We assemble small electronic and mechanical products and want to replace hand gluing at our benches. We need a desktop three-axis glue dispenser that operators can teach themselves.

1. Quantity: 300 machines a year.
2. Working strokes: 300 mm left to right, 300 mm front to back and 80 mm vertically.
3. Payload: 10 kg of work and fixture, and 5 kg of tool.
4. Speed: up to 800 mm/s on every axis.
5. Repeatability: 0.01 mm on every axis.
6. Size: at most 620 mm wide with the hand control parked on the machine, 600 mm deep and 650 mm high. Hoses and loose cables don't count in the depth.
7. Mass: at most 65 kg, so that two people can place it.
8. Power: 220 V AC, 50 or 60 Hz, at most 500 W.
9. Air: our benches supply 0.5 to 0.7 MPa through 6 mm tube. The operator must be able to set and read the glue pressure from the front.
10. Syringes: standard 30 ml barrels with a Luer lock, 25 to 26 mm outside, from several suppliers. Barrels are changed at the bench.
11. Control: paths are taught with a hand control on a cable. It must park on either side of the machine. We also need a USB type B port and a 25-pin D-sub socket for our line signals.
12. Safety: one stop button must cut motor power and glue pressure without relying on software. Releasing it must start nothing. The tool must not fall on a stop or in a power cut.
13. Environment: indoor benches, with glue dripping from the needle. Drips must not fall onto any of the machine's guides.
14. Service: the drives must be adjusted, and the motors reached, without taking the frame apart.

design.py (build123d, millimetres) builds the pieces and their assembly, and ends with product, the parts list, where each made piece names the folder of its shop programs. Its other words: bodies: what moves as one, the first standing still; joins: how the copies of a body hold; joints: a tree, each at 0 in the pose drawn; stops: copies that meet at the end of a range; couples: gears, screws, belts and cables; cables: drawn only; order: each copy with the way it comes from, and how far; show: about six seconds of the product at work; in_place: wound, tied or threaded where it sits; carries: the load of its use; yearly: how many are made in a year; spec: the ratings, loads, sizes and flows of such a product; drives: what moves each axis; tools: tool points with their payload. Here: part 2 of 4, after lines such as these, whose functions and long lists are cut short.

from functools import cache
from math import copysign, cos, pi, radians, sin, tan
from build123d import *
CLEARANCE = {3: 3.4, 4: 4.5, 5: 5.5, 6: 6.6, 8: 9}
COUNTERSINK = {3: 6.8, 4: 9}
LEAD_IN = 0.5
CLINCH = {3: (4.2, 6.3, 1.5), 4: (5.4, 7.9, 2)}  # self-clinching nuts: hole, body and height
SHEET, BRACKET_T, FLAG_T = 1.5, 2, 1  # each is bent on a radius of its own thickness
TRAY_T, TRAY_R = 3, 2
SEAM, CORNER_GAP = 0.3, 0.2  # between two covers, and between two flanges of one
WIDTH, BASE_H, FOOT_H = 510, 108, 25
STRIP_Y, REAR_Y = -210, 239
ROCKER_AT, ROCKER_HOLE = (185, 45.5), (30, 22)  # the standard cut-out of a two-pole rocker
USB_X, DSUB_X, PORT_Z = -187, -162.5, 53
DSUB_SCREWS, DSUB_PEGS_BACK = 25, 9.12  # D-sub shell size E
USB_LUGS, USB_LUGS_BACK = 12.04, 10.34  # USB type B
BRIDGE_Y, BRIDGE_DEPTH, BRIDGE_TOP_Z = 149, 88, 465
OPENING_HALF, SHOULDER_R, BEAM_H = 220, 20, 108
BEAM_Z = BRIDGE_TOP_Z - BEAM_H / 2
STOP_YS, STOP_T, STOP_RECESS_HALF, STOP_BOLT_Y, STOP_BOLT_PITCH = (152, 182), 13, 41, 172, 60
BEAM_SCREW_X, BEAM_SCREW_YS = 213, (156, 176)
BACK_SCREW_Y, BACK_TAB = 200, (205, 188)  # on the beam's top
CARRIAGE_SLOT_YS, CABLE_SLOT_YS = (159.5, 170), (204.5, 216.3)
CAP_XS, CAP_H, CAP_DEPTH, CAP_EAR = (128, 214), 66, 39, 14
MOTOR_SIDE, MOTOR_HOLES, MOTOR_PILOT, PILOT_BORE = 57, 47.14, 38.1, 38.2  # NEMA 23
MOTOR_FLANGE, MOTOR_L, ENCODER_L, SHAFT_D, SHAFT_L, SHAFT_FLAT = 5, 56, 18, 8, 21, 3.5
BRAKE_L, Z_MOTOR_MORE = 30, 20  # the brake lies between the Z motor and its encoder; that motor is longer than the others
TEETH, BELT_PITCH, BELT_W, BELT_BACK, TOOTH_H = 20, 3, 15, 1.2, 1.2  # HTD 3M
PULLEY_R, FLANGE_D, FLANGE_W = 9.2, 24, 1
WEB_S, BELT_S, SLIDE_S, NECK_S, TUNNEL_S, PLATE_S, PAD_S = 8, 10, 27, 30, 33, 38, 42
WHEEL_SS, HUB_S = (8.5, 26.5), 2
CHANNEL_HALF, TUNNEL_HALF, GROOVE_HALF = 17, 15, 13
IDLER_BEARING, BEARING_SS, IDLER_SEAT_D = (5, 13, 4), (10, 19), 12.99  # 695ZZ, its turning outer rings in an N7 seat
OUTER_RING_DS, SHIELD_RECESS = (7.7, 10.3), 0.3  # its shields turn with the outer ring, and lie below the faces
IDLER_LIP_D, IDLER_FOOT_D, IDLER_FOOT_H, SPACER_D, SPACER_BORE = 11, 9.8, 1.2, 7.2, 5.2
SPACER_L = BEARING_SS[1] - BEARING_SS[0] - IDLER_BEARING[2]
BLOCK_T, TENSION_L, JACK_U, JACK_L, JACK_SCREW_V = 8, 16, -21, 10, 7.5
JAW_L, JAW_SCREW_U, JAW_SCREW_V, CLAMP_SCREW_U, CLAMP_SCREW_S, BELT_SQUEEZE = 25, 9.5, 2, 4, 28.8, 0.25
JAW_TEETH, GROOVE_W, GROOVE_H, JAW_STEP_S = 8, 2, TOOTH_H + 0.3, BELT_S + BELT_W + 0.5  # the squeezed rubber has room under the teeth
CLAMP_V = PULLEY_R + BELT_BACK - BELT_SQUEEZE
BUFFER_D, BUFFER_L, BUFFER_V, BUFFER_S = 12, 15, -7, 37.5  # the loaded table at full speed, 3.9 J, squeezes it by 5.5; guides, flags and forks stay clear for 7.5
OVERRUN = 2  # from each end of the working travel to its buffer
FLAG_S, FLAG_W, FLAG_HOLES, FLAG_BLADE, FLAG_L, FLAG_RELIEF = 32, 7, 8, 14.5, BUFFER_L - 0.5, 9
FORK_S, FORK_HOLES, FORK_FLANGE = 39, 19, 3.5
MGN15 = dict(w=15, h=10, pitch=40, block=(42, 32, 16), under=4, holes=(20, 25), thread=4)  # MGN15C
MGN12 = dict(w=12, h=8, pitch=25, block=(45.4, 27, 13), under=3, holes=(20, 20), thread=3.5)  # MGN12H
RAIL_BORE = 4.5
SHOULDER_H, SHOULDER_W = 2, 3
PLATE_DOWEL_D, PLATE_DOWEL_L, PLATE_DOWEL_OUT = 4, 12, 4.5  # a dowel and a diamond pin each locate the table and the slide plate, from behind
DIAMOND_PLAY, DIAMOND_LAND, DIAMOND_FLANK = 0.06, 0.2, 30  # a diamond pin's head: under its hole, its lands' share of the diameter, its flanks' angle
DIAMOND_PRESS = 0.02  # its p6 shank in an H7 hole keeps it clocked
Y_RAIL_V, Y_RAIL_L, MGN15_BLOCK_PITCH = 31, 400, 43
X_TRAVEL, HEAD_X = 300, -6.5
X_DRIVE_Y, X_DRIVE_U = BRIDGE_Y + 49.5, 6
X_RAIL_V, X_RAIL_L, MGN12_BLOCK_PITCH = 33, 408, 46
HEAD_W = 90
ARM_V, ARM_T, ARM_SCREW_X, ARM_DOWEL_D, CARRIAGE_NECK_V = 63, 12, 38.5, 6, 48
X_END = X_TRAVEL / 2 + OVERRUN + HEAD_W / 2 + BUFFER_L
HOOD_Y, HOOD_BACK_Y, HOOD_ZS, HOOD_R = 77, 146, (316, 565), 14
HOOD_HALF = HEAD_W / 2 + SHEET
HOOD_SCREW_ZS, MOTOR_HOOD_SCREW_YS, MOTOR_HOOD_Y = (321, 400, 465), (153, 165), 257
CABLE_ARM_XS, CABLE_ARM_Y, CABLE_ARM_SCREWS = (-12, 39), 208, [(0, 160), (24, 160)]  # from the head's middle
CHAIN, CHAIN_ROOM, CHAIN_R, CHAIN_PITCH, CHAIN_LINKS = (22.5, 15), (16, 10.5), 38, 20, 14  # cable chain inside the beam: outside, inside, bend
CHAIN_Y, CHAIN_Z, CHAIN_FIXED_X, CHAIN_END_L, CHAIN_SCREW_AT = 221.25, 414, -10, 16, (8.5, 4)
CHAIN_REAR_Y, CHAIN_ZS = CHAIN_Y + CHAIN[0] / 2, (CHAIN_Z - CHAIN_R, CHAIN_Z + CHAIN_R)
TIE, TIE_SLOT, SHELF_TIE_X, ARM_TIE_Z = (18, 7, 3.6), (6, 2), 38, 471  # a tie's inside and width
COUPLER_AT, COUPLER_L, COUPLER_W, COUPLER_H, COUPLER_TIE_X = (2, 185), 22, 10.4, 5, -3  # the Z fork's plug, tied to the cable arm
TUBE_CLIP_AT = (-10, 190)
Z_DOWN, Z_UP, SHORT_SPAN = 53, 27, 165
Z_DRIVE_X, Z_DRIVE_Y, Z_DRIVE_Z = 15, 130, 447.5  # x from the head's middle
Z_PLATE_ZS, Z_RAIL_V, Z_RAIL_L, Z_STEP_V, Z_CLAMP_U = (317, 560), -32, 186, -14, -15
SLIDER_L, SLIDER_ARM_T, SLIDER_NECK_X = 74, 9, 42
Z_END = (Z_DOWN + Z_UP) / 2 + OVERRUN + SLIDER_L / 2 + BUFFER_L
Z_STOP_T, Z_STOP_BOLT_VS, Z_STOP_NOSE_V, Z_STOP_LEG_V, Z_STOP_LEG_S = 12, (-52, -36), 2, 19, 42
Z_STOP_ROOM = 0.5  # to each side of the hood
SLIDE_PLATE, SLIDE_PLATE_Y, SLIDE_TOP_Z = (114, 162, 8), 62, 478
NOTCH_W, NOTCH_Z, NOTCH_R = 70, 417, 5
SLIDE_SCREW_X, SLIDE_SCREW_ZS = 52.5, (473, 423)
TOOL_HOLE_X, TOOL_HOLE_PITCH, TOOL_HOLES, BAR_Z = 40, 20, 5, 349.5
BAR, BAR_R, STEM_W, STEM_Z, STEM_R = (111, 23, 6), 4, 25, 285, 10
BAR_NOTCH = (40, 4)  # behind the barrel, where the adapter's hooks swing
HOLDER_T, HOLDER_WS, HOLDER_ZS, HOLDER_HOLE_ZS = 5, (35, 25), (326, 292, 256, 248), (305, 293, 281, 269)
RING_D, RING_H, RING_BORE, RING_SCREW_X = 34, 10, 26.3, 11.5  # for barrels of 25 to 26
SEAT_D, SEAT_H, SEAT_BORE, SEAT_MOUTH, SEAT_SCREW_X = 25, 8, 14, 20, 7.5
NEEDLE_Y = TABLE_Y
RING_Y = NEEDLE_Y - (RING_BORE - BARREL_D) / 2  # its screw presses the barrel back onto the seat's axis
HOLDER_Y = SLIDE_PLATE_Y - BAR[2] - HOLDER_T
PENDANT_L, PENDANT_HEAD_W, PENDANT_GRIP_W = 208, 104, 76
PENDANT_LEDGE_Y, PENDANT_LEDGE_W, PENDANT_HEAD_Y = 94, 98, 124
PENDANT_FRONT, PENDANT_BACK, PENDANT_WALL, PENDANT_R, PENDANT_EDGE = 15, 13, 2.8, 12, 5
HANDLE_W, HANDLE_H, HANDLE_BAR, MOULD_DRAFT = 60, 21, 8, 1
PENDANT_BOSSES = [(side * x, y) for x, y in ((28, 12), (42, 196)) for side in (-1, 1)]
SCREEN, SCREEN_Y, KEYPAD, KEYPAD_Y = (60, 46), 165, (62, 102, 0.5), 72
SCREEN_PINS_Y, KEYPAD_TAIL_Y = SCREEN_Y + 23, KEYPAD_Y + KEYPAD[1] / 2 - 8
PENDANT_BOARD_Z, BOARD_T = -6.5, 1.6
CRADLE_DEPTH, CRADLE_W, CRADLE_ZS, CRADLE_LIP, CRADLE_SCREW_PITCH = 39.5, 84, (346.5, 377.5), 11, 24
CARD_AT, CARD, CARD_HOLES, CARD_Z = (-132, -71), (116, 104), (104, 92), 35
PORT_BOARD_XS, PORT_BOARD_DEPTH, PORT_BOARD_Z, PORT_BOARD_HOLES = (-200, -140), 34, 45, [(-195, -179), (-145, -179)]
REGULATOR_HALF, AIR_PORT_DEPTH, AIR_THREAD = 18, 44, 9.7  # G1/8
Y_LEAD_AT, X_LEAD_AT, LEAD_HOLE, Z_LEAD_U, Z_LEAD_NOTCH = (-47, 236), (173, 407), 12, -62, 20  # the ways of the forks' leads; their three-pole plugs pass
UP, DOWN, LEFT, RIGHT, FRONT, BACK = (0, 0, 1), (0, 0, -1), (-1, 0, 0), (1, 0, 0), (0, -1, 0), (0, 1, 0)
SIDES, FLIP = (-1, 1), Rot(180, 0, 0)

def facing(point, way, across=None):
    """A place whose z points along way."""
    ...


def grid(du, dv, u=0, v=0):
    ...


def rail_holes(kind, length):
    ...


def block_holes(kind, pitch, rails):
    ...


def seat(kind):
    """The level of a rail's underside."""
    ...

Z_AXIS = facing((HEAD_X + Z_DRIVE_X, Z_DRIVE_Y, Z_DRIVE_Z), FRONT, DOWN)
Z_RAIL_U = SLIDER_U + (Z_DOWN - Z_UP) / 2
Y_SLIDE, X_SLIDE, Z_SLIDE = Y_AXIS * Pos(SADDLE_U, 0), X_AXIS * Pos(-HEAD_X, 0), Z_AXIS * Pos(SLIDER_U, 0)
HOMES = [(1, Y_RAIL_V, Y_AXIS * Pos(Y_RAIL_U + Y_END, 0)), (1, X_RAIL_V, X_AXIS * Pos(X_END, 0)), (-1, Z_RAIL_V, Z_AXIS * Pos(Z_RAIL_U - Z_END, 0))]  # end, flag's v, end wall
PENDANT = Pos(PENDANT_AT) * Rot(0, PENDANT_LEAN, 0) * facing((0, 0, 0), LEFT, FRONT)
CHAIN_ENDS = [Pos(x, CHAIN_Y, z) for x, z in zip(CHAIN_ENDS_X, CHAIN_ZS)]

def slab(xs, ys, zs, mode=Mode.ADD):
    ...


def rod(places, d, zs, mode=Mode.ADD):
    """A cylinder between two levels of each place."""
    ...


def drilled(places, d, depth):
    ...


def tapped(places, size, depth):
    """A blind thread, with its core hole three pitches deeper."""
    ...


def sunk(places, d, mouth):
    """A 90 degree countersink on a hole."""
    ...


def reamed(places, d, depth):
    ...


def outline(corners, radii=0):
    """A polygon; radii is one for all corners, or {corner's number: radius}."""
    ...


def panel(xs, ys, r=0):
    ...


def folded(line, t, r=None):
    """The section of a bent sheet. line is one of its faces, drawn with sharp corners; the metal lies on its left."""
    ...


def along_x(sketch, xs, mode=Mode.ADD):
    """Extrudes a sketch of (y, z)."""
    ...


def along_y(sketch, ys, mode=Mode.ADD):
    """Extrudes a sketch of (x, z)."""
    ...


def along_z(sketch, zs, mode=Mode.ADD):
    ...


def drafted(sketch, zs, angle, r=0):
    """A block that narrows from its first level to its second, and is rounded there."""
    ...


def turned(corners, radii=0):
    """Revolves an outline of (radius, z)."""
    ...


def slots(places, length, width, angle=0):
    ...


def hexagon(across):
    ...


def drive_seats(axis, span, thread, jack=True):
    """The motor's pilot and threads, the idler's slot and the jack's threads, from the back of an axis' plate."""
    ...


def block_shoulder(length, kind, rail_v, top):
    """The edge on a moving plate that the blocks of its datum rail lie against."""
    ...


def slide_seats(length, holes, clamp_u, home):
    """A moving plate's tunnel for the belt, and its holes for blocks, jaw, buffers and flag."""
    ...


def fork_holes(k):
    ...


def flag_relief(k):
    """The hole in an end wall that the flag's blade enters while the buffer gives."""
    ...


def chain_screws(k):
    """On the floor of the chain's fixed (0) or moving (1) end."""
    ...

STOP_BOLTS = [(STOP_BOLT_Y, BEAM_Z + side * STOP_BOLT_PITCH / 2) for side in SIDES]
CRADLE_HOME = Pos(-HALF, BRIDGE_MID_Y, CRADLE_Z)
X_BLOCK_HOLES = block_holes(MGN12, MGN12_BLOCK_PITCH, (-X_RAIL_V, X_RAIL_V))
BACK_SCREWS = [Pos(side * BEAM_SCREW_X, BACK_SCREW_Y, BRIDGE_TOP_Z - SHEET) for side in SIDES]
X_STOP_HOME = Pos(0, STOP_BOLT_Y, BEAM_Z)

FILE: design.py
@cache
def make_x_stop():
    """Ends the head's travel and takes the beam covers' screws; the left one carries the fork"""
    t, half = OPENING_HALF - X_END, BEAM_H / 2 - SHEET
    home = (Pos(-OPENING_HALF, 0) * X_STOP_HOME).inverse()
    with BuildPart() as stop:
        along_x(panel([y - STOP_BOLT_Y for y in STOP_YS], (-half, half)), (0, STOP_T))
        slab((t, STOP_T), (-BEAM_H, BEAM_H), (-STOP_RECESS_HALF, STOP_RECESS_HALF), Mode.SUBTRACT)
        drilled([home * facing((-OPENING_HALF, y, z), LEFT) for y, z in STOP_BOLTS], 5, t)
        drilled([home * p for p in fork_holes(1)], 3, t)
        drilled([home * flag_relief(1)], FLAG_RELIEF, t)
        drilled([home * facing((-OPENING_HALF, *X_LEAD_AT), LEFT)], LEAD_HOLE, t)
        for side in SIDES:
            tapped([facing((OPENING_HALF - BEAM_SCREW_X, y - STOP_BOLT_Y, side * half), (0, 0, side)) for y in BEAM_SCREW_YS], 4, 8)
    return stop.part


BEAM_COVER_HOME = Pos(0, BRIDGE_Y, BEAM_Z)
BEAM_COVER_HALF = OPENING_HALF - SEAM


@cache
def make_beam_front_cover():
    """With the hood off, it comes forward of the columns and slides out sideways, for the X belt."""
    half, flange = BEAM_H / 2, CARRIAGE_SLOT_YS[0] - BRIDGE_Y
    with BuildPart() as cover:
        along_x(folded([(flange, half), (0, half), (0, -half), (flange, -half)], SHEET), (-BEAM_COVER_HALF, BEAM_COVER_HALF))
        along_z(slots([(side * BEAM_SCREW_X, BEAM_SCREW_YS[0] - BRIDGE_Y + flange / 2) for side in SIDES], flange + CLEARANCE[4], CLEARANCE[4], 90), (-half, half), Mode.SUBTRACT)
    return cover.part


def carriage_slot(zs):
    """The rear side of the carriage's slot, and the screws beside it."""
    along_z(panel((STOP_T - OPENING_HALF, OPENING_HALF - STOP_T), (0, CARRIAGE_SLOT_YS[1] - BRIDGE_Y), 3), zs, Mode.SUBTRACT)
    rod([(side * BEAM_SCREW_X, BEAM_SCREW_YS[1] - BRIDGE_Y) for side in SIDES], CLEARANCE[4], zs, Mode.SUBTRACT)


@cache
def make_beam_top_cover():
    """Lies between the slots of the carriage and of the cables."""
    zs, front, (tab_x, tab_y) = (BEAM_H / 2 - SHEET, BEAM_H / 2), CARRIAGE_SLOT_YS[0] + SEAM, BACK_TAB
    half = [(BEAM_COVER_HALF, front), (BEAM_COVER_HALF, tab_y - SEAM), (tab_x - SEAM, tab_y - SEAM), (tab_x - SEAM, CABLE_SLOT_YS[0])]
    with BuildPart() as cover:
        along_z(outline([(x, y - BRIDGE_Y) for x, y in half + [(-x, y) for x, y in reversed(half)]]), zs)
        carriage_slot(zs)
    return cover.part


CAP_SCREWS = [(sum(CAP_XS) / 2, BEAM_Z + side * (CAP_H / 2 + CAP_EAR - 5.5)) for side in SIDES]


@cache
def make_beam_back_cover():
    """The cable chain runs inside it; it comes off to the rear, past the cables, for the X motor and tensioner."""
    home, half, (tab_x, tab_y) = BEAM_COVER_HOME.inverse(), BEAM_H / 2, BACK_TAB
    with BuildPart() as cover:
        along_x(folded([(CARRIAGE_SLOT_YS[0] + SEAM - BRIDGE_Y, -half), (BRIDGE_DEPTH, -half), (BRIDGE_DEPTH, half), (tab_y - BRIDGE_Y, half)], SHEET), (-BEAM_COVER_HALF, BEAM_COVER_HALF))
        carriage_slot((-half, 0))
        along_z(panel((-tab_x, tab_x), (0, CABLE_SLOT_YS[1] - BRIDGE_Y), 4), (0, half), Mode.SUBTRACT)
        along_y(panel((CAP_XS[0] + 3, CAP_XS[1] - 3), (-CAP_H / 2 + 2, CAP_H / 2 - 2), 4), (BRIDGE_DEPTH - SHEET, BRIDGE_DEPTH), Mode.SUBTRACT)
        drilled([home * p * Pos(0, 0, SHEET) for p in BACK_SCREWS], CLEARANCE[4], SHEET)
        drilled([home * facing((x, BRIDGE_Y + BRIDGE_DEPTH, z), BACK) for x, z in CAP_SCREWS], CLINCH[3][0], SHEET)
    return cover.part


CAP_HOME = Pos(sum(CAP_XS) / 2, BRIDGE_Y + BRIDGE_DEPTH, BEAM_Z)


@cache
def make_motor_cap():
    """Covers the X motor"""
    w, h, ear, flat = (CAP_XS[1] - CAP_XS[0]) / 2, CAP_H / 2, CAP_H / 2 + CAP_EAR, 2 * SHEET
    with BuildPart() as cap:
        along_x(folded([(SHEET, -ear), (SHEET, -h), (CAP_DEPTH, -h), (CAP_DEPTH, h), (SHEET, h), (SHEET, ear)], SHEET), (-w + flat, w - flat))
        along_z(folded([(w, SEAM), (w, CAP_DEPTH), (-w, CAP_DEPTH), (-w, SEAM)], SHEET), (-h + flat, h - flat))
        drilled([CAP_HOME.inverse() * facing((x, BRIDGE_Y + BRIDGE_DEPTH + SHEET, z), BACK) for x, z in CAP_SCREWS], CLEARANCE[3], SHEET)
    return cap.part


@cache
def make_pendant_cradle():
    """The pendant's grip drops in between the lips, and its shoulders rest on the arms."""
    half, h = CRADLE_W / 2, CRADLE_ZS[1] - CRADLE_ZS[0]
    with BuildPart() as cradle:
        along_z(folded([(-CRADLE_DEPTH, CRADLE_LIP - half), (-CRADLE_DEPTH, -half), (0, -half), (0, half), (-CRADLE_DEPTH, half), (-CRADLE_DEPTH, half - CRADLE_LIP)], BRACKET_T), (-h / 2, h))
        split(bisect_by=Plane(CRADLE_HOME.inverse() * PENDANT * facing((0, PENDANT_LEDGE_Y, 0), BACK) * Rot(-MOULD_DRAFT, 0, 0)), keep=Keep.BOTTOM)  # the arms slope with the pendant's lean and draft
        drilled([facing((0, side * CRADLE_SCREW_PITCH / 2, 0), RIGHT) for side in SIDES], CLEARANCE[3], BRACKET_T)
    return cradle.part


# ---------------------------------------------------------------- head

HEAD_HOME = Pos(HEAD_X, Z_DRIVE_Y, BEAM_Z)
ARM_TOP_Z = BEAM_Z + ARM_V + ARM_T / 2
ARM_SCREWS = [(HEAD_X + i * ARM_SCREW_X, BEAM_Z + j * ARM_V) for i in SIDES for j in SIDES]
ARM_DOWELS = [(HEAD_X + Z_DRIVE_X, BEAM_Z + side * ARM_V) for side in SIDES]


@cache
def make_carriage():
    """Runs inside the beam; its two arms come out above and below the front cover"""
    home, nose = X_SLIDE.inverse(), X_DRIVE_Y - Z_DRIVE_Y
    inner, outer = ARM_V - ARM_T / 2, ARM_V + ARM_T / 2
    half = [(CARRIAGE_NECK_V, SLIDE_S), (CARRIAGE_NECK_V, NECK_S), (outer, NECK_S), (outer, nose), (inner, nose), (inner, PLATE_S), (TUNNEL_HALF + 4, PLATE_S), (TUNNEL_HALF + 4, PAD_S)]
    with BuildPart() as carriage:
        along_x(outline(half + [(-v, s) for v, s in reversed(half)]), (-HEAD_W / 2, HEAD_W / 2))
        block_shoulder(HEAD_W, MGN12, X_RAIL_V, NECK_S)
        slide_seats(HEAD_W, X_BLOCK_HOLES, X_DRIVE_U, HOMES[1])
        tapped([home * facing((x, Z_DRIVE_Y, z), FRONT) for x, z in ARM_SCREWS], 5, 14)
        reamed([home * facing((x, Z_DRIVE_Y, z), FRONT) for x, z in ARM_DOWELS], ARM_DOWEL_D, 9)
        tapped([home * Pos(HEAD_X + x, y, ARM_TOP_Z) for x, y in CABLE_ARM_SCREWS], 4, 8)
        for side in SIDES:
            tapped([home * facing((HEAD_X + side * HEAD_W / 2, y, BEAM_Z + ARM_V), (side, 0, 0)) for y in MOTOR_HOOD_SCREW_YS], 3, 7)
    return carriage.part


Z_STOP_US = [Z_RAIL_U + side * (Z_END + Z_STOP_T / 2) for side in SIDES]
HEAD_VS = (-HEAD_W / 2 - Z_DRIVE_X, HEAD_W / 2 - Z_DRIVE_X)
HOOD_SCREW_S, Z_STOP_SCREW_V = WEB_S / 2, (Z_STOP_LEG_V + HEAD_VS[1]) / 2


@cache
def make_z_plate():
    """Backbone of the head"""
    home, us, top = Z_AXIS.inverse(), [Z_DRIVE_Z - z for z in reversed(Z_PLATE_ZS)], seat(MGN15)
    shoulder = Z_RAIL_V - MGN15["w"] / 2
    with BuildPart() as plate:
        along_x(outline([(HEAD_VS[0], 0), (HEAD_VS[1], 0), (HEAD_VS[1], WEB_S), (Z_STEP_V, WEB_S), (Z_STEP_V, top), (HEAD_VS[0], top)]), us)
        slab((Z_RAIL_U - Z_RAIL_L / 2, Z_RAIL_U + Z_RAIL_L / 2), (shoulder - 5, shoulder), (top, top + SHOULDER_H))
        drive_seats(Location(), SHORT_SPAN, top)
        drilled([(Z_RAIL_U + u, Z_RAIL_V, top) for u in rail_holes(MGN15, Z_RAIL_L)], 3, top)
        drilled([(u, v, top) for u in Z_STOP_US for v in Z_STOP_BOLT_VS], CLEARANCE[4], top)
        drilled([(u, Z_STOP_SCREW_V, WEB_S) for u in Z_STOP_US], 4, WEB_S)
        drilled([(Z_LEAD_U, HEAD_VS[0], top)], Z_LEAD_NOTCH, top)  # the fork's lead is laid in from the side
        drilled([home * facing((x, Z_DRIVE_Y, z), BACK) for x, z in ARM_SCREWS], CLEARANCE[5], top)
        reamed([home * facing((x, Z_DRIVE_Y, z), BACK) for x, z in ARM_DOWELS], ARM_DOWEL_D, WEB_S)
        for side in SIDES:
            tapped([home * facing((HEAD_X + side * HEAD_W / 2, Z_DRIVE_Y - HOOD_SCREW_S, z), (side, 0, 0)) for z in HOOD_SCREW_ZS], 3, 6)
    return plate.part


HOOD_S = Z_DRIVE_Y - HOOD_Y


@cache
def make_z_stop():
    """Bridges the belt and ends the slide's travel; the upper one carries the fork, the lower one holds the hood's front"""
    front, (v0, v1), t, arch = HOOD_S - SHEET, (HEAD_VS[0] + Z_STOP_ROOM, HEAD_VS[1] - Z_STOP_ROOM), Z_STOP_T / 2, SLIDE_S + 3
    corners = [(v0, seat(MGN15)), (Z_STEP_V - 1, seat(MGN15)), (Z_STEP_V - 1, arch), (Z_STOP_LEG_V, arch), (Z_STOP_LEG_V, WEB_S), (v1, WEB_S), (v1, Z_STOP_LEG_S), (Z_STOP_NOSE_V, Z_STOP_LEG_S), (Z_STOP_NOSE_V, front), (v0, front)]
    with BuildPart() as stop:
        along_x(outline(corners, {2: 6, 3: 6, 7: 6, 9: 3}), (-t, t))
        tapped([facing((0, v, seat(MGN15)), DOWN) for v in Z_STOP_BOLT_VS], 4, 10)
        drilled([(0, Z_STOP_SCREW_V, Z_STOP_LEG_S)], CLEARANCE[4], Z_STOP_LEG_S - WEB_S)
        drilled([(Z_AXIS * Pos(Z_STOP_US[0], 0)).inverse() * p for p in fork_holes(2)], 3, Z_STOP_T)
        drilled([(Z_AXIS * Pos(Z_STOP_US[0], 0)).inverse() * flag_relief(2)], FLAG_RELIEF, Z_STOP_T)
        tapped([(0, -Z_DRIVE_X, front)], 3, 7)
    return stop.part


Z_BLOCK_HOLES = block_holes(MGN15, MGN15_BLOCK_PITCH, (Z_RAIL_V,))
SLIDE_SCREWS = [(HEAD_X + side * SLIDE_SCREW_X, z) for side in SIDES for z in SLIDE_SCREW_ZS]
SLIDE_DOWELS = [(HEAD_X + side * SLIDE_SCREW_X, sum(SLIDE_SCREW_ZS) / 2) for side in SIDES]
SLIDE_BACK_Y = SLIDE_PLATE_Y + SLIDE_PLATE[2]


@cache
def make_slider():
    """Passes through both sides of the hood and reaches forward to the slide plate."""
    nose, (v0, v1) = Z_DRIVE_Y - SLIDE_BACK_Y, (side * SLIDE_PLATE[0] / 2 - Z_DRIVE_X for side in SIDES)
    n0, n1 = (side * SLIDER_NECK_X - Z_DRIVE_X for side in SIDES)
    corners = [(v0, NECK_S), (n0, NECK_S), (n0, SLIDE_S), (n1, SLIDE_S), (n1, NECK_S), (v1, NECK_S), (v1, nose), (v1 - SLIDER_ARM_T, nose), (v1 - SLIDER_ARM_T, PLATE_S),
               (TUNNEL_HALF + 4, PLATE_S), (TUNNEL_HALF + 4, PAD_S), (-TUNNEL_HALF, PAD_S), (-TUNNEL_HALF, PLATE_S), (v0 + SLIDER_ARM_T, PLATE_S), (v0 + SLIDER_ARM_T, nose), (v0, nose)]
    with BuildPart() as slider:
        along_x(outline(corners), (-SLIDER_L / 2, SLIDER_L / 2))
        block_shoulder(SLIDER_L, MGN15, Z_RAIL_V, SLIDE_S)
        slide_seats(SLIDER_L, Z_BLOCK_HOLES, Z_CLAMP_U, HOMES[2])
        tapped([Z_SLIDE.inverse() * facing((x, SLIDE_BACK_Y, z), FRONT) for x, z in SLIDE_SCREWS], 4, 10)
        reamed([Z_SLIDE.inverse() * facing((x, SLIDE_BACK_Y, z), FRONT) for x, z in SLIDE_DOWELS], PLATE_DOWEL_D, PLATE_DOWEL_L - PLATE_DOWEL_OUT)
    return slider.part


HOOD_FRONT_SCREW = facing((HEAD_X, HOOD_Y, Z_DRIVE_Z - Z_STOP_US[1]), FRONT)


@cache
def make_hood():
    """Its front is rolled over into the top, between the two cheeks."""
    home, front, back = HEAD_HOME.inverse(), HOOD_Y - Z_DRIVE_Y, HOOD_BACK_Y - Z_DRIVE_Y
    (low, top), flat = (z - BEAM_Z for z in HOOD_ZS), 2 * SHEET
    fold_top = top - HOOD_R - 4
    with BuildPart() as hood:
        along_z(folded([(-HOOD_HALF, back), (-HOOD_HALF, front), (HOOD_HALF, front), (HOOD_HALF, back)], SHEET), (low, fold_top))
        for start, inset in ((fold_top, flat), (fold_top + SHEET, SHEET + CORNER_GAP)):
            along_x(folded([(back, top), (front, top), (front, start)], SHEET, HOOD_R - SHEET), (inset - HOOD_HALF, HOOD_HALF - inset))
        for side in SIDES:
            xs = sorted((side * HOOD_HALF, side * HEAD_W / 2))
            along_x(panel((front + flat, back), (fold_top, top - HOOD_R)), xs)
            along_x(outline([(front, fold_top), (back, fold_top), (back, top), (front, top)], {3: HOOD_R}) & panel((front + SHEET, back), (fold_top + SHEET, top)), xs)
            drilled([home * facing((HEAD_X + side * HOOD_HALF, Z_DRIVE_Y - HOOD_SCREW_S, z), (side, 0, 0)) for z in HOOD_SCREW_ZS], CLEARANCE[3], SHEET)
        along_x(panel((-PLATE_S - 1.5, -NECK_S + 1.5), (low - 10, SLIDE_TOP_Z + Z_UP + OVERRUN + BUFFER_L - BEAM_Z), 4), (-HOOD_HALF, HOOD_HALF), Mode.SUBTRACT)
        drilled([home * HOOD_FRONT_SCREW], CLEARANCE[3], SHEET)
    return hood.part


TUBE_CLIP = Pos(HEAD_X + TUBE_CLIP_AT[0], TUBE_CLIP_AT[1], HOOD_ZS[1])


@cache
def make_motor_hood():
    """Carries the hood on over the beam, round the Z motor"""
    home, front, back = HEAD_HOME.inverse(), HOOD_BACK_Y + SEAM - Z_DRIVE_Y, MOTOR_HOOD_Y - Z_DRIVE_Y
    low, top, flat = ARM_V - ARM_T / 2 + 1, HOOD_ZS[1] - BEAM_Z, 2 * SHEET
    with BuildPart() as hood:
        along_z(folded([(HOOD_HALF, front), (HOOD_HALF, back), (-HOOD_HALF, back), (-HOOD_HALF, front)], SHEET), (low, top - flat))
        along_x(folded([(back, low), (back, top), (front, top)], SHEET), (-HOOD_HALF + flat, HOOD_HALF - flat))
        slab((CORNER_GAP - HEAD_W / 2, HEAD_W / 2 - CORNER_GAP), (front, back - flat - 0.5), (top - SHEET, top))
        for side in SIDES:
            slab((side * HOOD_HALF, side * HEAD_W / 2), (front, back - flat - 0.5), (top - flat, top))
            drilled([facing((side * HOOD_HALF, y - Z_DRIVE_Y, ARM_V), (side, 0, 0)) for y in MOTOR_HOOD_SCREW_YS], CLEARANCE[3], SHEET)
        drilled([home * TUBE_CLIP], CLINCH[3][0], SHEET)
    return hood.part


CABLE_ARM_HOME = Pos(HEAD_X, CABLE_ARM_Y, ARM_TOP_Z)


@cache
def make_cable_arm():
    """Reaches down through the slot in the beam and draws the chain. The leads are tied in a row on its web, 3 from the slot's edge"""
    home, shelf = CABLE_ARM_HOME.inverse(), CHAIN_ZS[1] - CHAIN[1] / 2 - BRACKET_T - ARM_TOP_Z
    with BuildPart() as arm:
        along_x(folded([(CABLE_ARM_SCREWS[0][1] - 8 - CABLE_ARM_Y, 0), (-BRACKET_T, 0), (-BRACKET_T, shelf), (CHAIN_REAR_Y - CABLE_ARM_Y, shelf)], BRACKET_T), CABLE_ARM_XS)
        drilled([(x, y - CABLE_ARM_Y, BRACKET_T) for x, y in CABLE_ARM_SCREWS], CLEARANCE[4], BRACKET_T)
        drilled([home * p for p in chain_screws(1)], 3, CHAIN[1])
        along_y(slots([(CABLE_ARM_XS[1] - TIE[0] - TIE_SLOT[1] / 2, ARM_TIE_Z - ARM_TOP_Z)], *TIE_SLOT, 90), (-BRACKET_T, 0), Mode.SUBTRACT)
        along_z(slots([(COUPLER_TIE_X, COUPLER_AT[1] - CABLE_ARM_Y + side * (COUPLER_W + TIE_SLOT[1]) / 2) for side in SIDES], *TIE_SLOT), (0, BRACKET_T), Mode.SUBTRACT)
    return arm.part


# ---------------------------------------------------------------- belt drive, three times


@cache
def make_idler_foot():
    """Bridges the tension slot and bears on the lower inner ring; the idler's screw is tightened to 2.2 N m."""
    with BuildPart() as foot:
        rod([(0, 0)], IDLER_FOOT_D, (WEB_S, WEB_S + IDLER_FOOT_H))
        rod([(0, 0)], SPACER_D, (WEB_S, BEARING_SS[0]))
        drilled([(0, 0, BEARING_SS[0])], SPACER_BORE, BEARING_SS[0] - WEB_S)
    return foot.part


@cache
def make_idler_spacer():
    with BuildPart() as spacer:
        rod([(0, 0)], SPACER_D, (BEARING_SS[1] - SPACER_L, BEARING_SS[1]))
        drilled([(0, 0, BEARING_SS[1])], SPACER_BORE, SPACER_L)
    return spacer.part


@cache
def make_tension_block():
    """The idler's screw clamps it to the back of the plate. On X and Z a jack pushes it; on Y two screws pull it."""
    with BuildPart() as block:
        along_z(panel((-TENSION_L / 2, TENSION_L / 2), (-GROOVE_HALF + 1, GROOVE_HALF - 1), 2), (-BLOCK_T, 0))
        drilled([(0, 0, 0)], 5, BLOCK_T)
        drilled([facing((TENSION_L / 2, side * JACK_SCREW_V, -BLOCK_T / 2), RIGHT) for side in SIDES], 4, TENSION_L)
    return block.part


@cache
def make_jack_block():
    """Its screw pushes the tension block away from the motor."""
    with BuildPart() as block:
        along_z(panel((-JACK_L / 2, JACK_L / 2), (-GROOVE_HALF + 1, GROOVE_HALF - 1), 2), (-BLOCK_T, 0))
        with Locations(*[facing((0, side * JACK_SCREW_V, -BLOCK_T), DOWN) for side in SIDES]):
            CounterBoreHole(CLEARANCE[3] / 2, 6 / 2, 3)
        drilled([facing((-JACK_L / 2, 0, -BLOCK_T / 2), LEFT)], 4, JACK_L)
    return block.part


@cache
def make_belt_jaw():
    """Its grooves take eight teeth of the belt; the plate, left loose until the belt is in, is screwed down onto its step and squeezes the belt's back."""
    low = BELT_S - 1
    with BuildPart() as jaw:
        along_x(outline([(-3, low), (PULLEY_R, low), (PULLEY_R, JAW_STEP_S), (CLAMP_V, JAW_STEP_S), (CLAMP_V, TUNNEL_S), (-3, TUNNEL_S)]), (-JAW_L / 2, JAW_L / 2))
        along_y(slots([((k - (JAW_TEETH - 1) / 2) * BELT_PITCH, JAW_STEP_S - 0.5 - BELT_W) for k in range(JAW_TEETH)], 2 * BELT_W, GROOVE_W, 90), (PULLEY_R - GROOVE_H, PULLEY_R), Mode.SUBTRACT)
        tapped([(side * JAW_SCREW_U, JAW_SCREW_V, TUNNEL_S) for side in SIDES], 3, 8)
        drilled([facing((side * CLAMP_SCREW_U, CLAMP_V, CLAMP_SCREW_S), BACK) for side in SIDES], 3, CLAMP_V + 3)
    return jaw.part


@cache
def make_clamp_plate():
    with BuildPart() as plate:
        along_y(panel((-JAW_L / 2, JAW_L / 2), (BELT_S - 1, TUNNEL_S - 0.3), 1), (0, BRACKET_T))
        drilled([facing((side * CLAMP_SCREW_U, BRACKET_T, CLAMP_SCREW_S), BACK) for side in SIDES], CLEARANCE[3], BRACKET_T)
    return plate.part


@cache
def make_flag():
    """Its blade breaks the fork's beam 2.5 before the buffer touches."""
    blade = -FLAG_BLADE - FLAG_T / 2
    with BuildPart() as flag:
        along_y(folded([(blade, FLAG_L), (blade, 0), (FLAG_HOLES, 0)], FLAG_T), (-FLAG_W / 2, FLAG_W / 2))
        drilled([(side * FLAG_HOLES / 2, 0, FLAG_T) for side in SIDES], CLEARANCE[3], FLAG_T)
    return flag.part


# ---------------------------------------------------------------- slide plate and syringe holder; x across, y up, z toward the operator


def upright(y, z):
    return facing((HEAD_X, y, z), FRONT)

@cache
def make_slide_plate():
    (w, h, t), notch = SLIDE_PLATE, NOTCH_Z - SLIDE_TOP_Z
    with BuildPart() as plate:
        along_z(outline([(-w / 2, -h), (-NOTCH_W / 2, -h), (-NOTCH_W / 2, notch), (NOTCH_W / 2, notch), (NOTCH_W / 2, -h), (w / 2, -h), (w / 2, 0), (-w / 2, 0)], {2: NOTCH_R, 3: NOTCH_R}), (0, t))
        drilled([(x - HEAD_X, z - SLIDE_TOP_Z, t) for x, z in SLIDE_SCREWS], CLEARANCE[4], t)
        with Locations((0, BAR_Z + TOOL_HOLE_PITCH - SLIDE_TOP_Z, t)), GridLocations(2 * TOOL_HOLE_X, TOOL_HOLE_PITCH, 2, TOOL_HOLES):
            Hole(4 / 2)
        reamed([facing((x - HEAD_X, z - SLIDE_TOP_Z, 0), DOWN) for x, z in SLIDE_DOWELS], PLATE_DOWEL_D, PLATE_DOWEL_OUT + 1)
    return plate.part


@cache
def make_syringe_bar():
    (w, h, t), foot = BAR, STEM_Z - BAR_Z
    half = [(STEM_W / 2, foot), (STEM_W / 2, -h / 2), (w / 2, -h / 2), (w / 2, h / 2)]
    with BuildPart() as bar:
        along_z(outline(half + [(-x, y) for x, y in reversed(half)], {k: STEM_R if k in (1, 6) else BAR_R for k in range(8)}), (0, t))
        along_z(panel((-BAR_NOTCH[0] / 2, BAR_NOTCH[0] / 2), (h / 2 - BAR_NOTCH[1], h), 2), (0, t), Mode.SUBTRACT)
        drilled([(side * TOOL_HOLE_X, 0, t) for side in SIDES], CLEARANCE[4], t)
        drilled([(0, z - BAR_Z, t) for z in HOLDER_HOLE_ZS[:2]], 4, t)
    return bar.part


RING_SCREWS = [(side * x, z) for x, z in ((RING_SCREW_X, HOLDER_ZS[0] - RING_H / 2), (SEAT_SCREW_X, HOLDER_ZS[3] + SEAT_H / 2)) for side in SIDES]


@cache
def make_syringe_holder():
    """Any two neighbouring holes set its height on the bar."""
    half = [(w / 2, z - HOLDER_ZS[0]) for w, z in zip((HOLDER_WS[0], HOLDER_WS[0], HOLDER_WS[1], HOLDER_WS[1]), HOLDER_ZS)]
    with BuildPart() as holder:
        along_z(outline(half + [(-x, y) for x, y in reversed(half)], {1: 60, 6: 60}), (0, HOLDER_T))
        with Locations(*[(0, z - HOLDER_ZS[0], HOLDER_T) for z in HOLDER_HOLE_ZS]):
            CounterSinkHole(CLEARANCE[4] / 2, COUNTERSINK[4] / 2, counter_sink_angle=90)
        with Locations(*[facing((x, z - HOLDER_ZS[0], 0), DOWN) for x, z in RING_SCREWS]):
            CounterSinkHole(CLEARANCE[3] / 2, COUNTERSINK[3] / 2, counter_sink_angle=90)
    return holder.part


def ring_blank(d, h, screw_x, y):
    """Round in front, flat against the holder."""
    back = HOLDER_Y - y
    along_z(slots([(0, d)], 3 * d, d, 90) & panel((-d, d), (-d, back)), (0, h))
    tapped([facing((side * screw_x, back, h / 2), BACK) for side in SIDES], 3, 6)


@cache
def make_barrel_ring():
    with BuildPart() as ring:
        ring_blank(RING_D, RING_H, RING_SCREW_X, RING_Y)
        reamed([(0, 0, RING_H)], RING_BORE, RING_H)
        drilled([facing((0, -RING_D / 2, RING_H / 2), FRONT)], 5, RING_D / 4)
    return ring.part


@cache
def make_barrel_seat():
    """The barrel's cone centres in its countersink."""
    with BuildPart() as ring:
        ring_blank(SEAT_D, SEAT_H, SEAT_SCREW_X, NEEDLE_Y)
        drilled([(0, 0, SEAT_H)], SEAT_BORE, SEAT_H)
        sunk([(0, 0, SEAT_H)], SEAT_BORE, SEAT_MOUTH)
    return ring.part


# ---------------------------------------------------------------- pendant and boards


def pendant_outline(inset=0):
    grip, head = PENDANT_GRIP_W / 2, PENDANT_HEAD_W / 2
    half = [(grip, 0), (grip, PENDANT_LEDGE_Y), (PENDANT_LEDGE_W / 2, PENDANT_LEDGE_Y), (head, PENDANT_HEAD_Y), (head, PENDANT_L)]
    radii = [PENDANT_R, 2, PENDANT_EDGE + 1.5, 5 * PENDANT_R, PENDANT_R]
    with BuildSketch() as sketch:
        add(outline(half + [(-x, y) for x, y in reversed(half)], dict(enumerate(radii + radii[::-1]))))
        if inset:
            offset(amount=-inset)
    return sketch.sketch


def bosses(d, root, tip):
    with Locations(*[facing((x, y, root), UP if tip > root else DOWN) for x, y in PENDANT_BOSSES]):
        Cone(d / 2 + abs(tip - root) * tan(radians(MOULD_DRAFT)), d / 2, abs(tip - root), align=(Align.CENTER, Align.CENTER, Align.MIN))


def handle_loop(inset):
    w, top, root = HANDLE_W / 2 - inset, PENDANT_L + HANDLE_H - inset, PENDANT_L + (0.5 if inset else -4.5)
    bar = HANDLE_BAR - 2 * inset
    half = [(w - bar, top - bar), (w - bar, root), (w, root), (w, top)]
    return outline(half + [(-x, y) for x, y in reversed(half)], {0: 4 + inset, 7: 4 + inset, 3: 12 - inset, 4: 12 - inset})


PENDANT_BOARD_TOP = PENDANT_BOARD_Z + BOARD_T
PENDANT_PORT_Z = PENDANT_BOARD_TOP + 6.4
PENDANT_PORT = facing((0, 0, PENDANT_PORT_Z), FRONT)


def pendant_port(depth):
    """Each half's notch for the socket."""
    along_y(outline([(-16.4, -0.3 * depth), (16.4, -0.3 * depth), (16, depth), (-16, depth)]), (0, PENDANT_WALL + 1), Mode.SUBTRACT)


@cache
def pendant_front_outside():
    with BuildPart() as outside:
        add(drafted(pendant_outline(), (0, PENDANT_FRONT), MOULD_DRAFT, PENDANT_EDGE))
        along_z(panel((-KEYPAD[0] / 2 - 0.4, KEYPAD[0] / 2 + 0.4), (KEYPAD_Y - KEYPAD[1] / 2 - 0.4, KEYPAD_Y + KEYPAD[1] / 2 + 0.4), 4), (PENDANT_FRONT - KEYPAD[2], PENDANT_FRONT), Mode.SUBTRACT)
    return outside.part


@cache
def make_pendant_front():
    face = PENDANT_FRONT - PENDANT_WALL
    with BuildPart() as shell:
        add(pendant_front_outside())
        add(drafted(pendant_outline(PENDANT_WALL), (0, face), MOULD_DRAFT, PENDANT_EDGE - PENDANT_WALL), mode=Mode.SUBTRACT)
        along_z(pendant_outline(PENDANT_WALL - 1.2) - pendant_outline(PENDANT_WALL), (-2, 0))  # lip
        bosses(6, face, PENDANT_BOARD_TOP)
        with Locations(*[(x, y, PENDANT_BOARD_TOP) for x, y in PENDANT_BOSSES]):
            Cone(1.25, 1.05, face - PENDANT_BOARD_TOP - 1, align=(Align.CENTER, Align.CENTER, Align.MIN), mode=Mode.SUBTRACT)
        along_z(panel((-SCREEN[0] / 2, SCREEN[0] / 2), (SCREEN_Y - SCREEN[1] / 2, SCREEN_Y + SCREEN[1] / 2), 2), (face, PENDANT_FRONT), Mode.SUBTRACT)
        along_z(slots([(0, KEYPAD_TAIL_Y)], 32, 4), (face, PENDANT_FRONT), Mode.SUBTRACT)  # for the keypad's tail
        pendant_port(PENDANT_PORT_Z + 6.8)
    return shell.part


@cache
def pendant_back_outside():
    with BuildPart() as outside:
        add(drafted(pendant_outline(), (0, -PENDANT_BACK), MOULD_DRAFT, PENDANT_EDGE))
        add(drafted(handle_loop(0), (0, 1 - PENDANT_BACK), MOULD_DRAFT))
        drilled([facing((x, y, -PENDANT_BACK), DOWN) for x, y in PENDANT_BOSSES], 6.2, 3.5)
    return outside.part


@cache
def make_pendant_back():
    floor = PENDANT_WALL - PENDANT_BACK
    with BuildPart() as shell:
        add(pendant_back_outside())
        add(drafted(pendant_outline(PENDANT_WALL), (0, floor), MOULD_DRAFT, PENDANT_EDGE - PENDANT_WALL), mode=Mode.SUBTRACT)
        add(drafted(handle_loop(PENDANT_WALL - 0.6), (0, floor + 1), MOULD_DRAFT), mode=Mode.SUBTRACT)
        along_z(pendant_outline(PENDANT_WALL - 1.4), (-2.2, 0), Mode.SUBTRACT)  # rebate for the lip
        bosses(9.6, floor, PENDANT_BOARD_Z)
        with Locations(*[facing((x, y, -PENDANT_BACK), DOWN) for x, y in PENDANT_BOSSES]):
            CounterBoreHole(CLEARANCE[3] / 2, 6.2 / 2, 3.5)
        pendant_port(PENDANT_PORT_Z - 6.8)
    return shell.part


def board(sketch, holes, lugs=()):
    with BuildPart() as laminate:
        along_z(sketch, (0, BOARD_T))
        drilled([(x, y, BOARD_T) for x, y in holes], 3.2, BOARD_T)
        if lugs:
            drilled([(x, y, BOARD_T) for x, y in lugs], 2.3, BOARD_T)
    return laminate.part


@cache
def make_pendant_board():
    """Scans the keypad, drives the screen and talks RS-485"""
    half = [(32.5, PENDANT_WALL + 2), (32.5, 128), (46.5, 128), (46.5, PENDANT_L - 7)]
    return board(outline(half + [(-x, y) for x, y in reversed(half)], {k: 2 if k in (1, 2, 5, 6) else 6 for k in range(8)}), PENDANT_BOSSES + [(side * DSUB_SCREWS / 2, DSUB_PEGS_BACK) for side in SIDES])


@cache
def make_motion_card():
    """The controller"""
    return board(panel((-CARD[0] / 2, CARD[0] / 2), (-CARD[1] / 2, CARD[1] / 2), 3), grid(*CARD_HOLES))


PORT_BOARD_Y = STRIP_Y + TRAY_T + 0.5
PORT_BOARD_HOME = Pos(DSUB_X, PORT_BOARD_Y, PORT_BOARD_Z)
PORT_BOARD_SCREWS = [(x - DSUB_X, y - PORT_BOARD_Y) for x, y in PORT_BOARD_HOLES]


@cache
def make_port_board():
    """Carries the USB and pendant sockets behind the front strip"""
    face = STRIP_Y - PORT_BOARD_Y
    pegs = [(side * DSUB_SCREWS / 2, face + DSUB_PEGS_BACK) for side in SIDES]
    lugs = [(USB_X - DSUB_X + side * USB_LUGS / 2, face + USB_LUGS_BACK) for side in SIDES]
    return board(panel([x - DSUB_X for x in PORT_BOARD_XS], (0, PORT_BOARD_DEPTH), 2), PORT_BOARD_SCREWS + pegs, lugs)

# ---------------------------------------------------------------- standard parts

HEADS = {  # size: head diameter, head height, key
    "ISO4762": {3: (5.5, 3, 2.5), 4: (7, 4, 3), 5: (8.5, 5, 4), 6: (10, 6, 5), 8: (13, 8, 6)},
    "ISO7380": {3: (5.7, 1.65, 2), 4: (7.6, 2.2, 2.5), 5: (9.5, 2.75, 3)},
    "ISO7045": {3: (5.6, 2.4, 0), 4: (8, 3.1, 0), 5: (9.5, 3.7, 0)},
    "ISO10642": {3: (6.72, 1.86, 2), 4: (8.96, 2.48, 2.5)},
    "TAPPING": {2.9: (5.5, 2.4, 0)},
}


def cross_recess(top, size):
    for xs, ys in (((-size / 2, size / 2), (-0.4, 0.4)), ((-0.4, 0.4), (-size / 2, size / 2))):
        slab(xs, ys, (top - size / 3, top), Mode.SUBTRACT)


@cache
def make_screw(name):
    standard, size = name.split()
    d, length = (float(v) for v in size.lstrip("M").split("x"))
    across, high, key = HEADS[standard][d]
    head = {
        "ISO4762": [(d / 2, 0), (across / 2, 0), (across / 2, 0.9 * high), (0.45 * across, high), (0, high)],
        "ISO7380": [(d / 2, 0), (across / 2, 0), (across / 2, 0.15 * high), (0.42 * across, 0.55 * high), (0.22 * across, high), (0, high)],
        "ISO10642": [(d / 2, -high), (across / 2, 0), (0, 0)],
    }.get(standard, [(d / 2, 0), (across / 2, 0), (across / 2, 0.45 * high), (0.3 * across, high), (0, high)])
    top = head[-1][1]
    with BuildPart() as screw:
        turned([(0, -length), (0.38 * d, -length), (d / 2, 0.12 * d - length)] + head)
        if key:
            along_z(hexagon(key), (top - 0.55 * high, top), Mode.SUBTRACT)
        else:
            cross_recess(top, d)
    return screw.part


@cache
def make_ring(bore, outside, height):
    """Washers, standoffs and bearing rings."""
    with BuildPart() as ring:
        turned([(bore / 2, 0), (outside / 2, 0), (outside / 2, height), (bore / 2, height)])
    return ring.part


@cache
def make_nut(size, across, height):
    with BuildPart() as nut:
        along_z(hexagon(across), (0, height))
        drilled([(0, 0, height)], size, height)
    return nut.part


@cache
def make_clinch_nut(size):
    hole, body, height = CLINCH[size]
    with BuildPart() as nut:
        turned([(size / 2, -0.9), (hole / 2, -0.9), (hole / 2, 0), (body / 2, 0), (body / 2, height), (size / 2, height)])
    return nut.part


@cache
def make_outer_ring():
    (bore, rim), (_, outside, width) = OUTER_RING_DS, IDLER_BEARING
    half = [(bore / 2, SHIELD_RECESS), (rim / 2, SHIELD_RECESS), (rim / 2, 0), (outside / 2, 0)]
    with BuildPart() as ring:
        turned(half + [(r, width - z) for r, z in reversed(half)])
    return ring.part


@cache
def make_dowel(d, length):
    with BuildPart() as pin:
        rod([(0, 0)], d, (0, length))
        chamfer(pin.edges().filter_by(GeomType.CIRCLE), d / 10)
    return pin.part


@cache
def make_diamond_pin(d, shank, head):
    """The second pin of a pair that lies along x. Its lands bear across that line, and leave the holes' distance free"""
    r, tight, land, lead = (d - DIAMOND_PLAY) / 2, (d + DIAMOND_PRESS) / 2, DIAMOND_LAND * d / 2, d / 10
    with BuildPart() as pin:
        turned([(0, -shank), (tight - lead, -shank), (tight, lead - shank), (tight, 0), (r, 0), (r, head - lead), (r - lead, head), (0, head)])
        for side in SIDES:
            along_z(outline([(side * x, y) for x, y in ((land, r), (land + r * tan(radians(DIAMOND_FLANK)), 0), (land, -r), (d, -r), (d, r))]), (0, head), Mode.SUBTRACT)
    return pin.part


@cache
def make_set_screw():
    with BuildPart() as screw:
        turned([(0, -4), (1.15, -4), (1.5, -3.64), (1.5, 0), (0, 0)])
        along_z(hexagon(1.5), (-1.5, 0), Mode.SUBTRACT)
    return screw.part


# ---------------------------------------------------------------- bought units of the drives

SOCKET_H, LEAD_PLUG_W, LEAD_PLUG_H, LEAD_PLUG_NOSE = 2, 12, 6, 8
CONTACT_GRIP = 0.02  # by which a plug's or a receptacle's contacts are sprung
MOTOR_SOCKET, ENCODER_SOCKET, BRAKE_SOCKET = (facing((MOTOR_SIDE / 2 + SOCKET_H, v, s), RIGHT) for v, s in ((-8, -46), (8, -65), (11, -71)))
SET_SCREW_S = (HUB_S + WHEEL_SS[0]) / 2


def motor_section():
    """The corners are cut away for the flange screws."""
    a, b = MOTOR_SIDE / 2, MOTOR_HOLES / 2 - 5
    quarter = [(a, b), (b, b), (b, a)]
    corners = quarter + [(-y, x) for x, y in quarter] + [(-x, -y) for x, y in quarter] + [(y, -x) for x, y in quarter]
    return outline(corners, {k: 4 if k % 3 == 1 else 1.5 for k in range(12)})


def keyed(half):
    """One corner is cut off, so that the plug goes in one way only."""
    return outline([(-half, -half), (half, -half), (half, half - 2), (half - 2, half), (-half, half)])


def lead_socket(place):
    extrude(place * panel(*[(-LEAD_PLUG_W / 2, LEAD_PLUG_W / 2)] * 2), -SOCKET_H)
    extrude(place * keyed(LEAD_PLUG_NOSE / 2), -5, mode=Mode.SUBTRACT)


@cache
def make_lead_plug():
    """Its latch and contacts are left out"""
    with BuildPart() as plug:
        along_z(panel(*[(-LEAD_PLUG_W / 2, LEAD_PLUG_W / 2)] * 2, 1), (0, LEAD_PLUG_H))
        along_z(keyed((LEAD_PLUG_NOSE + CONTACT_GRIP) / 2), (-4.5, 0))
    return plug.part


@cache
def make_motor(more=0):
    a = MOTOR_SIDE / 2
    with BuildPart() as motor:
        along_z(panel((-a, a), (-a, a), 4), (-MOTOR_FLANGE, 0))
        along_z(motor_section(), (-MOTOR_L - more, -MOTOR_FLANGE))
        rod([(0, 0)], MOTOR_PILOT, (0, 1.6))
        lead_socket(MOTOR_SOCKET)
        drilled([(u, v, 0) for u, v in grid(MOTOR_HOLES, MOTOR_HOLES)], 4.5, MOTOR_FLANGE)
        rod([(0, 0)], SHAFT_D + 0.1, (-MOTOR_L - more, 2), Mode.SUBTRACT)
    return motor.part


@cache
def make_encoder():
    with BuildPart() as cap:
        along_z(motor_section(), (-MOTOR_L - ENCODER_L, -MOTOR_L))
        lead_socket(ENCODER_SOCKET)
        drilled([(0, 0, -MOTOR_L)], SHAFT_D + 0.1, 10.1)
    return cap.part


@cache
def make_brake():
    """Springs close it when its 24 V go: 1.5 N m hold 157 N at the belt, against 58 N of slide and rated tool."""
    with BuildPart() as brake:
        along_z(motor_section(), (-MOTOR_L - BRAKE_L, -MOTOR_L))
        lead_socket(BRAKE_SOCKET)
        drilled([(0, 0, -MOTOR_L)], SHAFT_D + 0.1, BRAKE_L)
    return brake.part


@cache
def make_motor_shaft(brake_l=0):
    tail = -MOTOR_L - brake_l - 10
    with BuildPart() as shaft:
        turned([(0, tail), (SHAFT_D / 2, tail), (SHAFT_D / 2, SHAFT_L - LEAD_IN), (SHAFT_D / 2 - LEAD_IN, SHAFT_L), (0, SHAFT_L)])
        slab((SHAFT_FLAT, SHAFT_D), (-SHAFT_D, SHAFT_D), (HUB_S + 0.5, SHAFT_L), Mode.SUBTRACT)
    return shaft.part


@cache
def toothed_wheel():
    low, high = WHEEL_SS
    with BuildPart() as wheel:
        with BuildSketch(Plane.XY.offset(low + FLANGE_W)):
            Circle(PULLEY_R)
            with PolarLocations(PULLEY_R, TEETH):
                SlotOverall(2 * TOOTH_H + 0.2, 2, mode=Mode.SUBTRACT)
        extrude(amount=high - low - 2 * FLANGE_W)
        for s in (low, high - FLANGE_W):
            rod([(0, 0)], FLANGE_D, (s, s + FLANGE_W))
    return wheel.part


@cache
def make_pulley():
    with BuildPart() as pulley:
        add(toothed_wheel())
        rod([(0, 0)], 16, (HUB_S, WHEEL_SS[0]))
        rod([(0, 0)], SHAFT_D, (HUB_S, WHEEL_SS[1]), Mode.SUBTRACT)
        drilled([facing((8, 0, SET_SCREW_S), RIGHT), facing((0, 8, SET_SCREW_S), BACK)], 3, 6)
    return pulley.part


@cache
def make_idler():
    """Toothed like the pulley; its two 695 bearings are pressed into one bore, the first against the lip, and secured with retaining compound."""
    with BuildPart() as idler:
        add(toothed_wheel())
        rod([(0, 0)], IDLER_LIP_D, WHEEL_SS, Mode.SUBTRACT)
        reamed([(0, 0, WHEEL_SS[1])], IDLER_SEAT_D, WHEEL_SS[1] - BEARING_SS[0])
    return idler.part


@cache
def make_belt(span):
    with BuildPart() as belt:  # its back, without the teeth
        with BuildSketch(Plane.XY.offset(BELT_S)):
            SlotCenterToCenter(span, 2 * (PULLEY_R + BELT_BACK))
            SlotCenterToCenter(span, 2 * PULLEY_R, mode=Mode.SUBTRACT)
        extrude(amount=BELT_W)
    return belt.part


def rail_section(kind, play=0):
    w, h = kind["w"] / 2 + play, kind["h"]
    half = [(w, 0), (w, h - 4.4 + play), (w - 1, h - 3.6 + play), (w - 1, h - 2.4 - play), (w, h - 1.6 - play), (w, h + play)]
    return outline(half + [(-v, s) for v, s in reversed(half)])


def rail(kind, length):
    with BuildPart() as bar:
        along_x(rail_section(kind), (-length / 2, length / 2))
        with Locations(*[(u, 0, kind["h"]) for u in rail_holes(kind, length)]):
            CounterBoreHole(3.5 / 2, 6 / 2, RAIL_BORE)
    return bar.part


def ball_block(kind):
    (length, w, h), under = kind["block"], kind["under"]
    with BuildPart() as block:
        slab((-length / 2 + 7.5, length / 2 - 7.5), (-w / 2, w / 2), (under, h))
        along_x(panel((-w / 2 + 0.5, w / 2 - 0.5), (under, h - 0.5), 1), (-length / 2, length / 2))  # end caps and wipers
        along_x(rail_section(kind, 0.04), (-length, length), Mode.SUBTRACT)
        drilled([(u, v, h) for u, v in grid(*kind["holes"])], 3, kind["thread"])
    return block.part


@cache
def make_buffer():
    with BuildPart() as buffer:
        turned([(0, -6), (1.5, -6), (1.5, 0), (BUFFER_D / 2, 0), (BUFFER_D / 2, BUFFER_L), (0, BUFFER_L)], {4: 1.5})
    return buffer.part


@cache
def make_fork():
    with BuildPart() as fork:
        along_z(panel((-12.7, 12.7), (-3, 3), 1.5), (0, FORK_FLANGE))
        slab((-6.7, 6.7), (-10.5, 3), (0, 6))
        slab((-2.5, 2.5), (-10.5, -2.5), (0, 6), Mode.SUBTRACT)
        drilled([(side * FORK_HOLES / 2, 0, FORK_FLANGE) for side in SIDES], 3.2, FORK_FLANGE)
    return fork.part


@cache
def make_chain_end():
    """The fixed and the moving end of the cable chain; the links between them are among the cables"""
    (w, h), (room_w, room_h) = CHAIN, CHAIN_ROOM
    with BuildPart() as end:
        along_x(panel((-w / 2, w / 2), (-h / 2, h / 2)) - panel((-room_w / 2, room_w / 2), (-room_h / 2, h)), (0, CHAIN_END_L))
        with Locations(*[CHAIN_ENDS[0].inverse() * p for p in chain_screws(0)]):
            CounterSinkHole(CLEARANCE[3] / 2, COUNTERSINK[3] / 2, h, 90)
    return end.part


@cache
def make_tie(w, h, band):
    """Drawn tight through a slot in the sheet and round what lies on it."""
    with BuildPart() as tie:
        along_z(panel((-w - 1, 1), (-1, h + 1), 1) - panel((-w, 0), (0, h)), (-band / 2, band / 2))
        slab((-4, 0), (h + 1, h + 3.5), (-band / 2 - 0.5, band / 2 + 0.5))
    return tie.part


# ---------------------------------------------------------------- controls, sockets and feet; z points out of the panel


@cache
def make_foot():
    with BuildPart() as foot:
        turned([(3.3, 0), (22, 0), (17.5, -FOOT_H), (7, -FOOT_H), (7, -8), (3.3, -8)], {2: 2})
    return foot.part


@cache
def make_button(square):
    with BuildPart() as button:
        if square:
            along_z(panel((-12, 12), (-9, 9), 0.8), (0, 8))
        else:
            rod([(0, 0)], 18, (0, 8))
            rod([(0, 0)], 38, (0, 1))  # the emergency stop's yellow ground
        rod([(0, 0)], 16, (-12, 0))
        slab((-6, 6), (-4.5, 4.5), (-22, -12))
        for side in SIDES:
            slab((side * 2, side * 5), (-0.3, 0.3), (-27, -22))
    return button.part


@cache
def make_button_cap(square):
    with BuildPart() as cap:
        if square:
            along_z(panel((-10, 10), (-7.5, 7.5), 0.8), (8, 10.5))
        else:
            rod([(0, 0)], 15, (8, 12))
            rod([(0, 0)], 30, (12, 21))  # mushroom head
        fillet(cap.edges().group_by(Axis.Z)[-1], 0.6 if square else 3)
    return cap.part


TAB_W, TAB_T, TAB_L, RECEPTACLE_L = 6.3, 0.8, 8, 22  # IEC 61210
ROCKER_TABS = {(pole, side): Pos(7 * side, y, -20) * FLIP for pole, y in (("L", 6), ("N", -6)) for side in SIDES}


def tabs(places, t=TAB_T, mode=Mode.ADD):
    with Locations(*places):
        Box(t, TAB_W, TAB_L, align=(Align.CENTER, Align.CENTER, Align.MIN), mode=mode)


@cache
def make_receptacle():
    with BuildPart() as sleeve:
        along_z(panel((-2, 2), (-4.2, 4.2), 1), (0, RECEPTACLE_L / 2))
        rod([(0, 0)], 4, (RECEPTACLE_L / 2, RECEPTACLE_L))
        tabs([(0, 0)], TAB_T - CONTACT_GRIP, Mode.SUBTRACT)
    return sleeve.part


@cache
def make_rocker():
    w, h = ROCKER_HOLE[0] / 2 - 0.1, ROCKER_HOLE[1] / 2 - 0.1
    with BuildPart() as switch:
        along_z(panel((-19, 19), (-15, 15), 1.5), (0, 3))
        chamfer(switch.edges().group_by(Axis.Z)[-1], 1)
        slab((-w + 2.5, w - 2.5), (-h, h), (-20, 0))
        for side in SIDES:  # snap wings
            along_y(outline([(side * x, z) for x, z in ((w - 2.5, -18), (w - 1.5, -18), (w + 0.7, -TRAY_T - 1), (w + 0.7, -TRAY_T), (w, -TRAY_T), (w, -0.5), (w - 1, -0.5), (w - 1, -5), (w - 2.5, -15))]), (-5, 5))
        tabs(ROCKER_TABS.values())
    return switch.part


@cache
def make_rocker_paddle():
    with BuildPart() as paddle:
        along_y(outline([(-13.5, 3), (13.5, 3), (11.5, 9), (0, 4.8), (-13.5, 4)], {2: 1, 3: 20}), (-10.5, 10.5))
    return paddle.part


GAUGE_BACK, GAUGE_STUDS = -22, 26


@cache
def make_gauge():
    with BuildPart() as gauge:
        turned([(0, GAUGE_BACK), (20, GAUGE_BACK), (20, 0), (24, 0), (24, 2), (22.5, 6), (19.5, 6), (19.5, -3), (0.8, -3), (0.8, 0.5), (0, 0.5)], {4: 1.5, 5: 1.5})
        rod([(0, 0)], AIR_THREAD, (GAUGE_BACK - 14, GAUGE_BACK))
        rod([(side * GAUGE_STUDS / 2, 0) for side in SIDES], 4, (GAUGE_BACK - 9, GAUGE_BACK))
    return gauge.part


@cache
def make_gauge_dial():
    with BuildPart() as dial:
        rod([(0, 0)], 39, (-3, -2))
        with BuildSketch(Plane.XY.offset(-2)):
            with PolarLocations(17.3, 21, -45, 270, endpoint=True):
                Rectangle(2, 0.4)
            with PolarLocations(16.5, 6, -45, 270, endpoint=True):
                Rectangle(3.6, 0.7)
        extrude(amount=-0.3, mode=Mode.SUBTRACT)
        rod([(side * 3.6, -12) for side in SIDES], 2.6, (-2, -1.2))
        drilled([(0, 0, -2)], 2.5, 1)
    return dial.part


@cache
def make_gauge_pointer():
    with BuildPart() as pointer:
        along_z(Rot(0, 0, 218) * outline([(15.5, 0.3), (-9, 1.3), (-9, -1.3), (15.5, -0.3)]), (-0.5, 0))
        rod([(0, 0)], 4.5, (-1.7, 0.5))
        drilled([(0, 0, 0.5)], 1.6, 2.2)
    return pointer.part


@cache
def make_gauge_glass():
    with BuildPart() as glass:
        rod([(0, 0)], 39, (3.5, 5))
    return glass.part
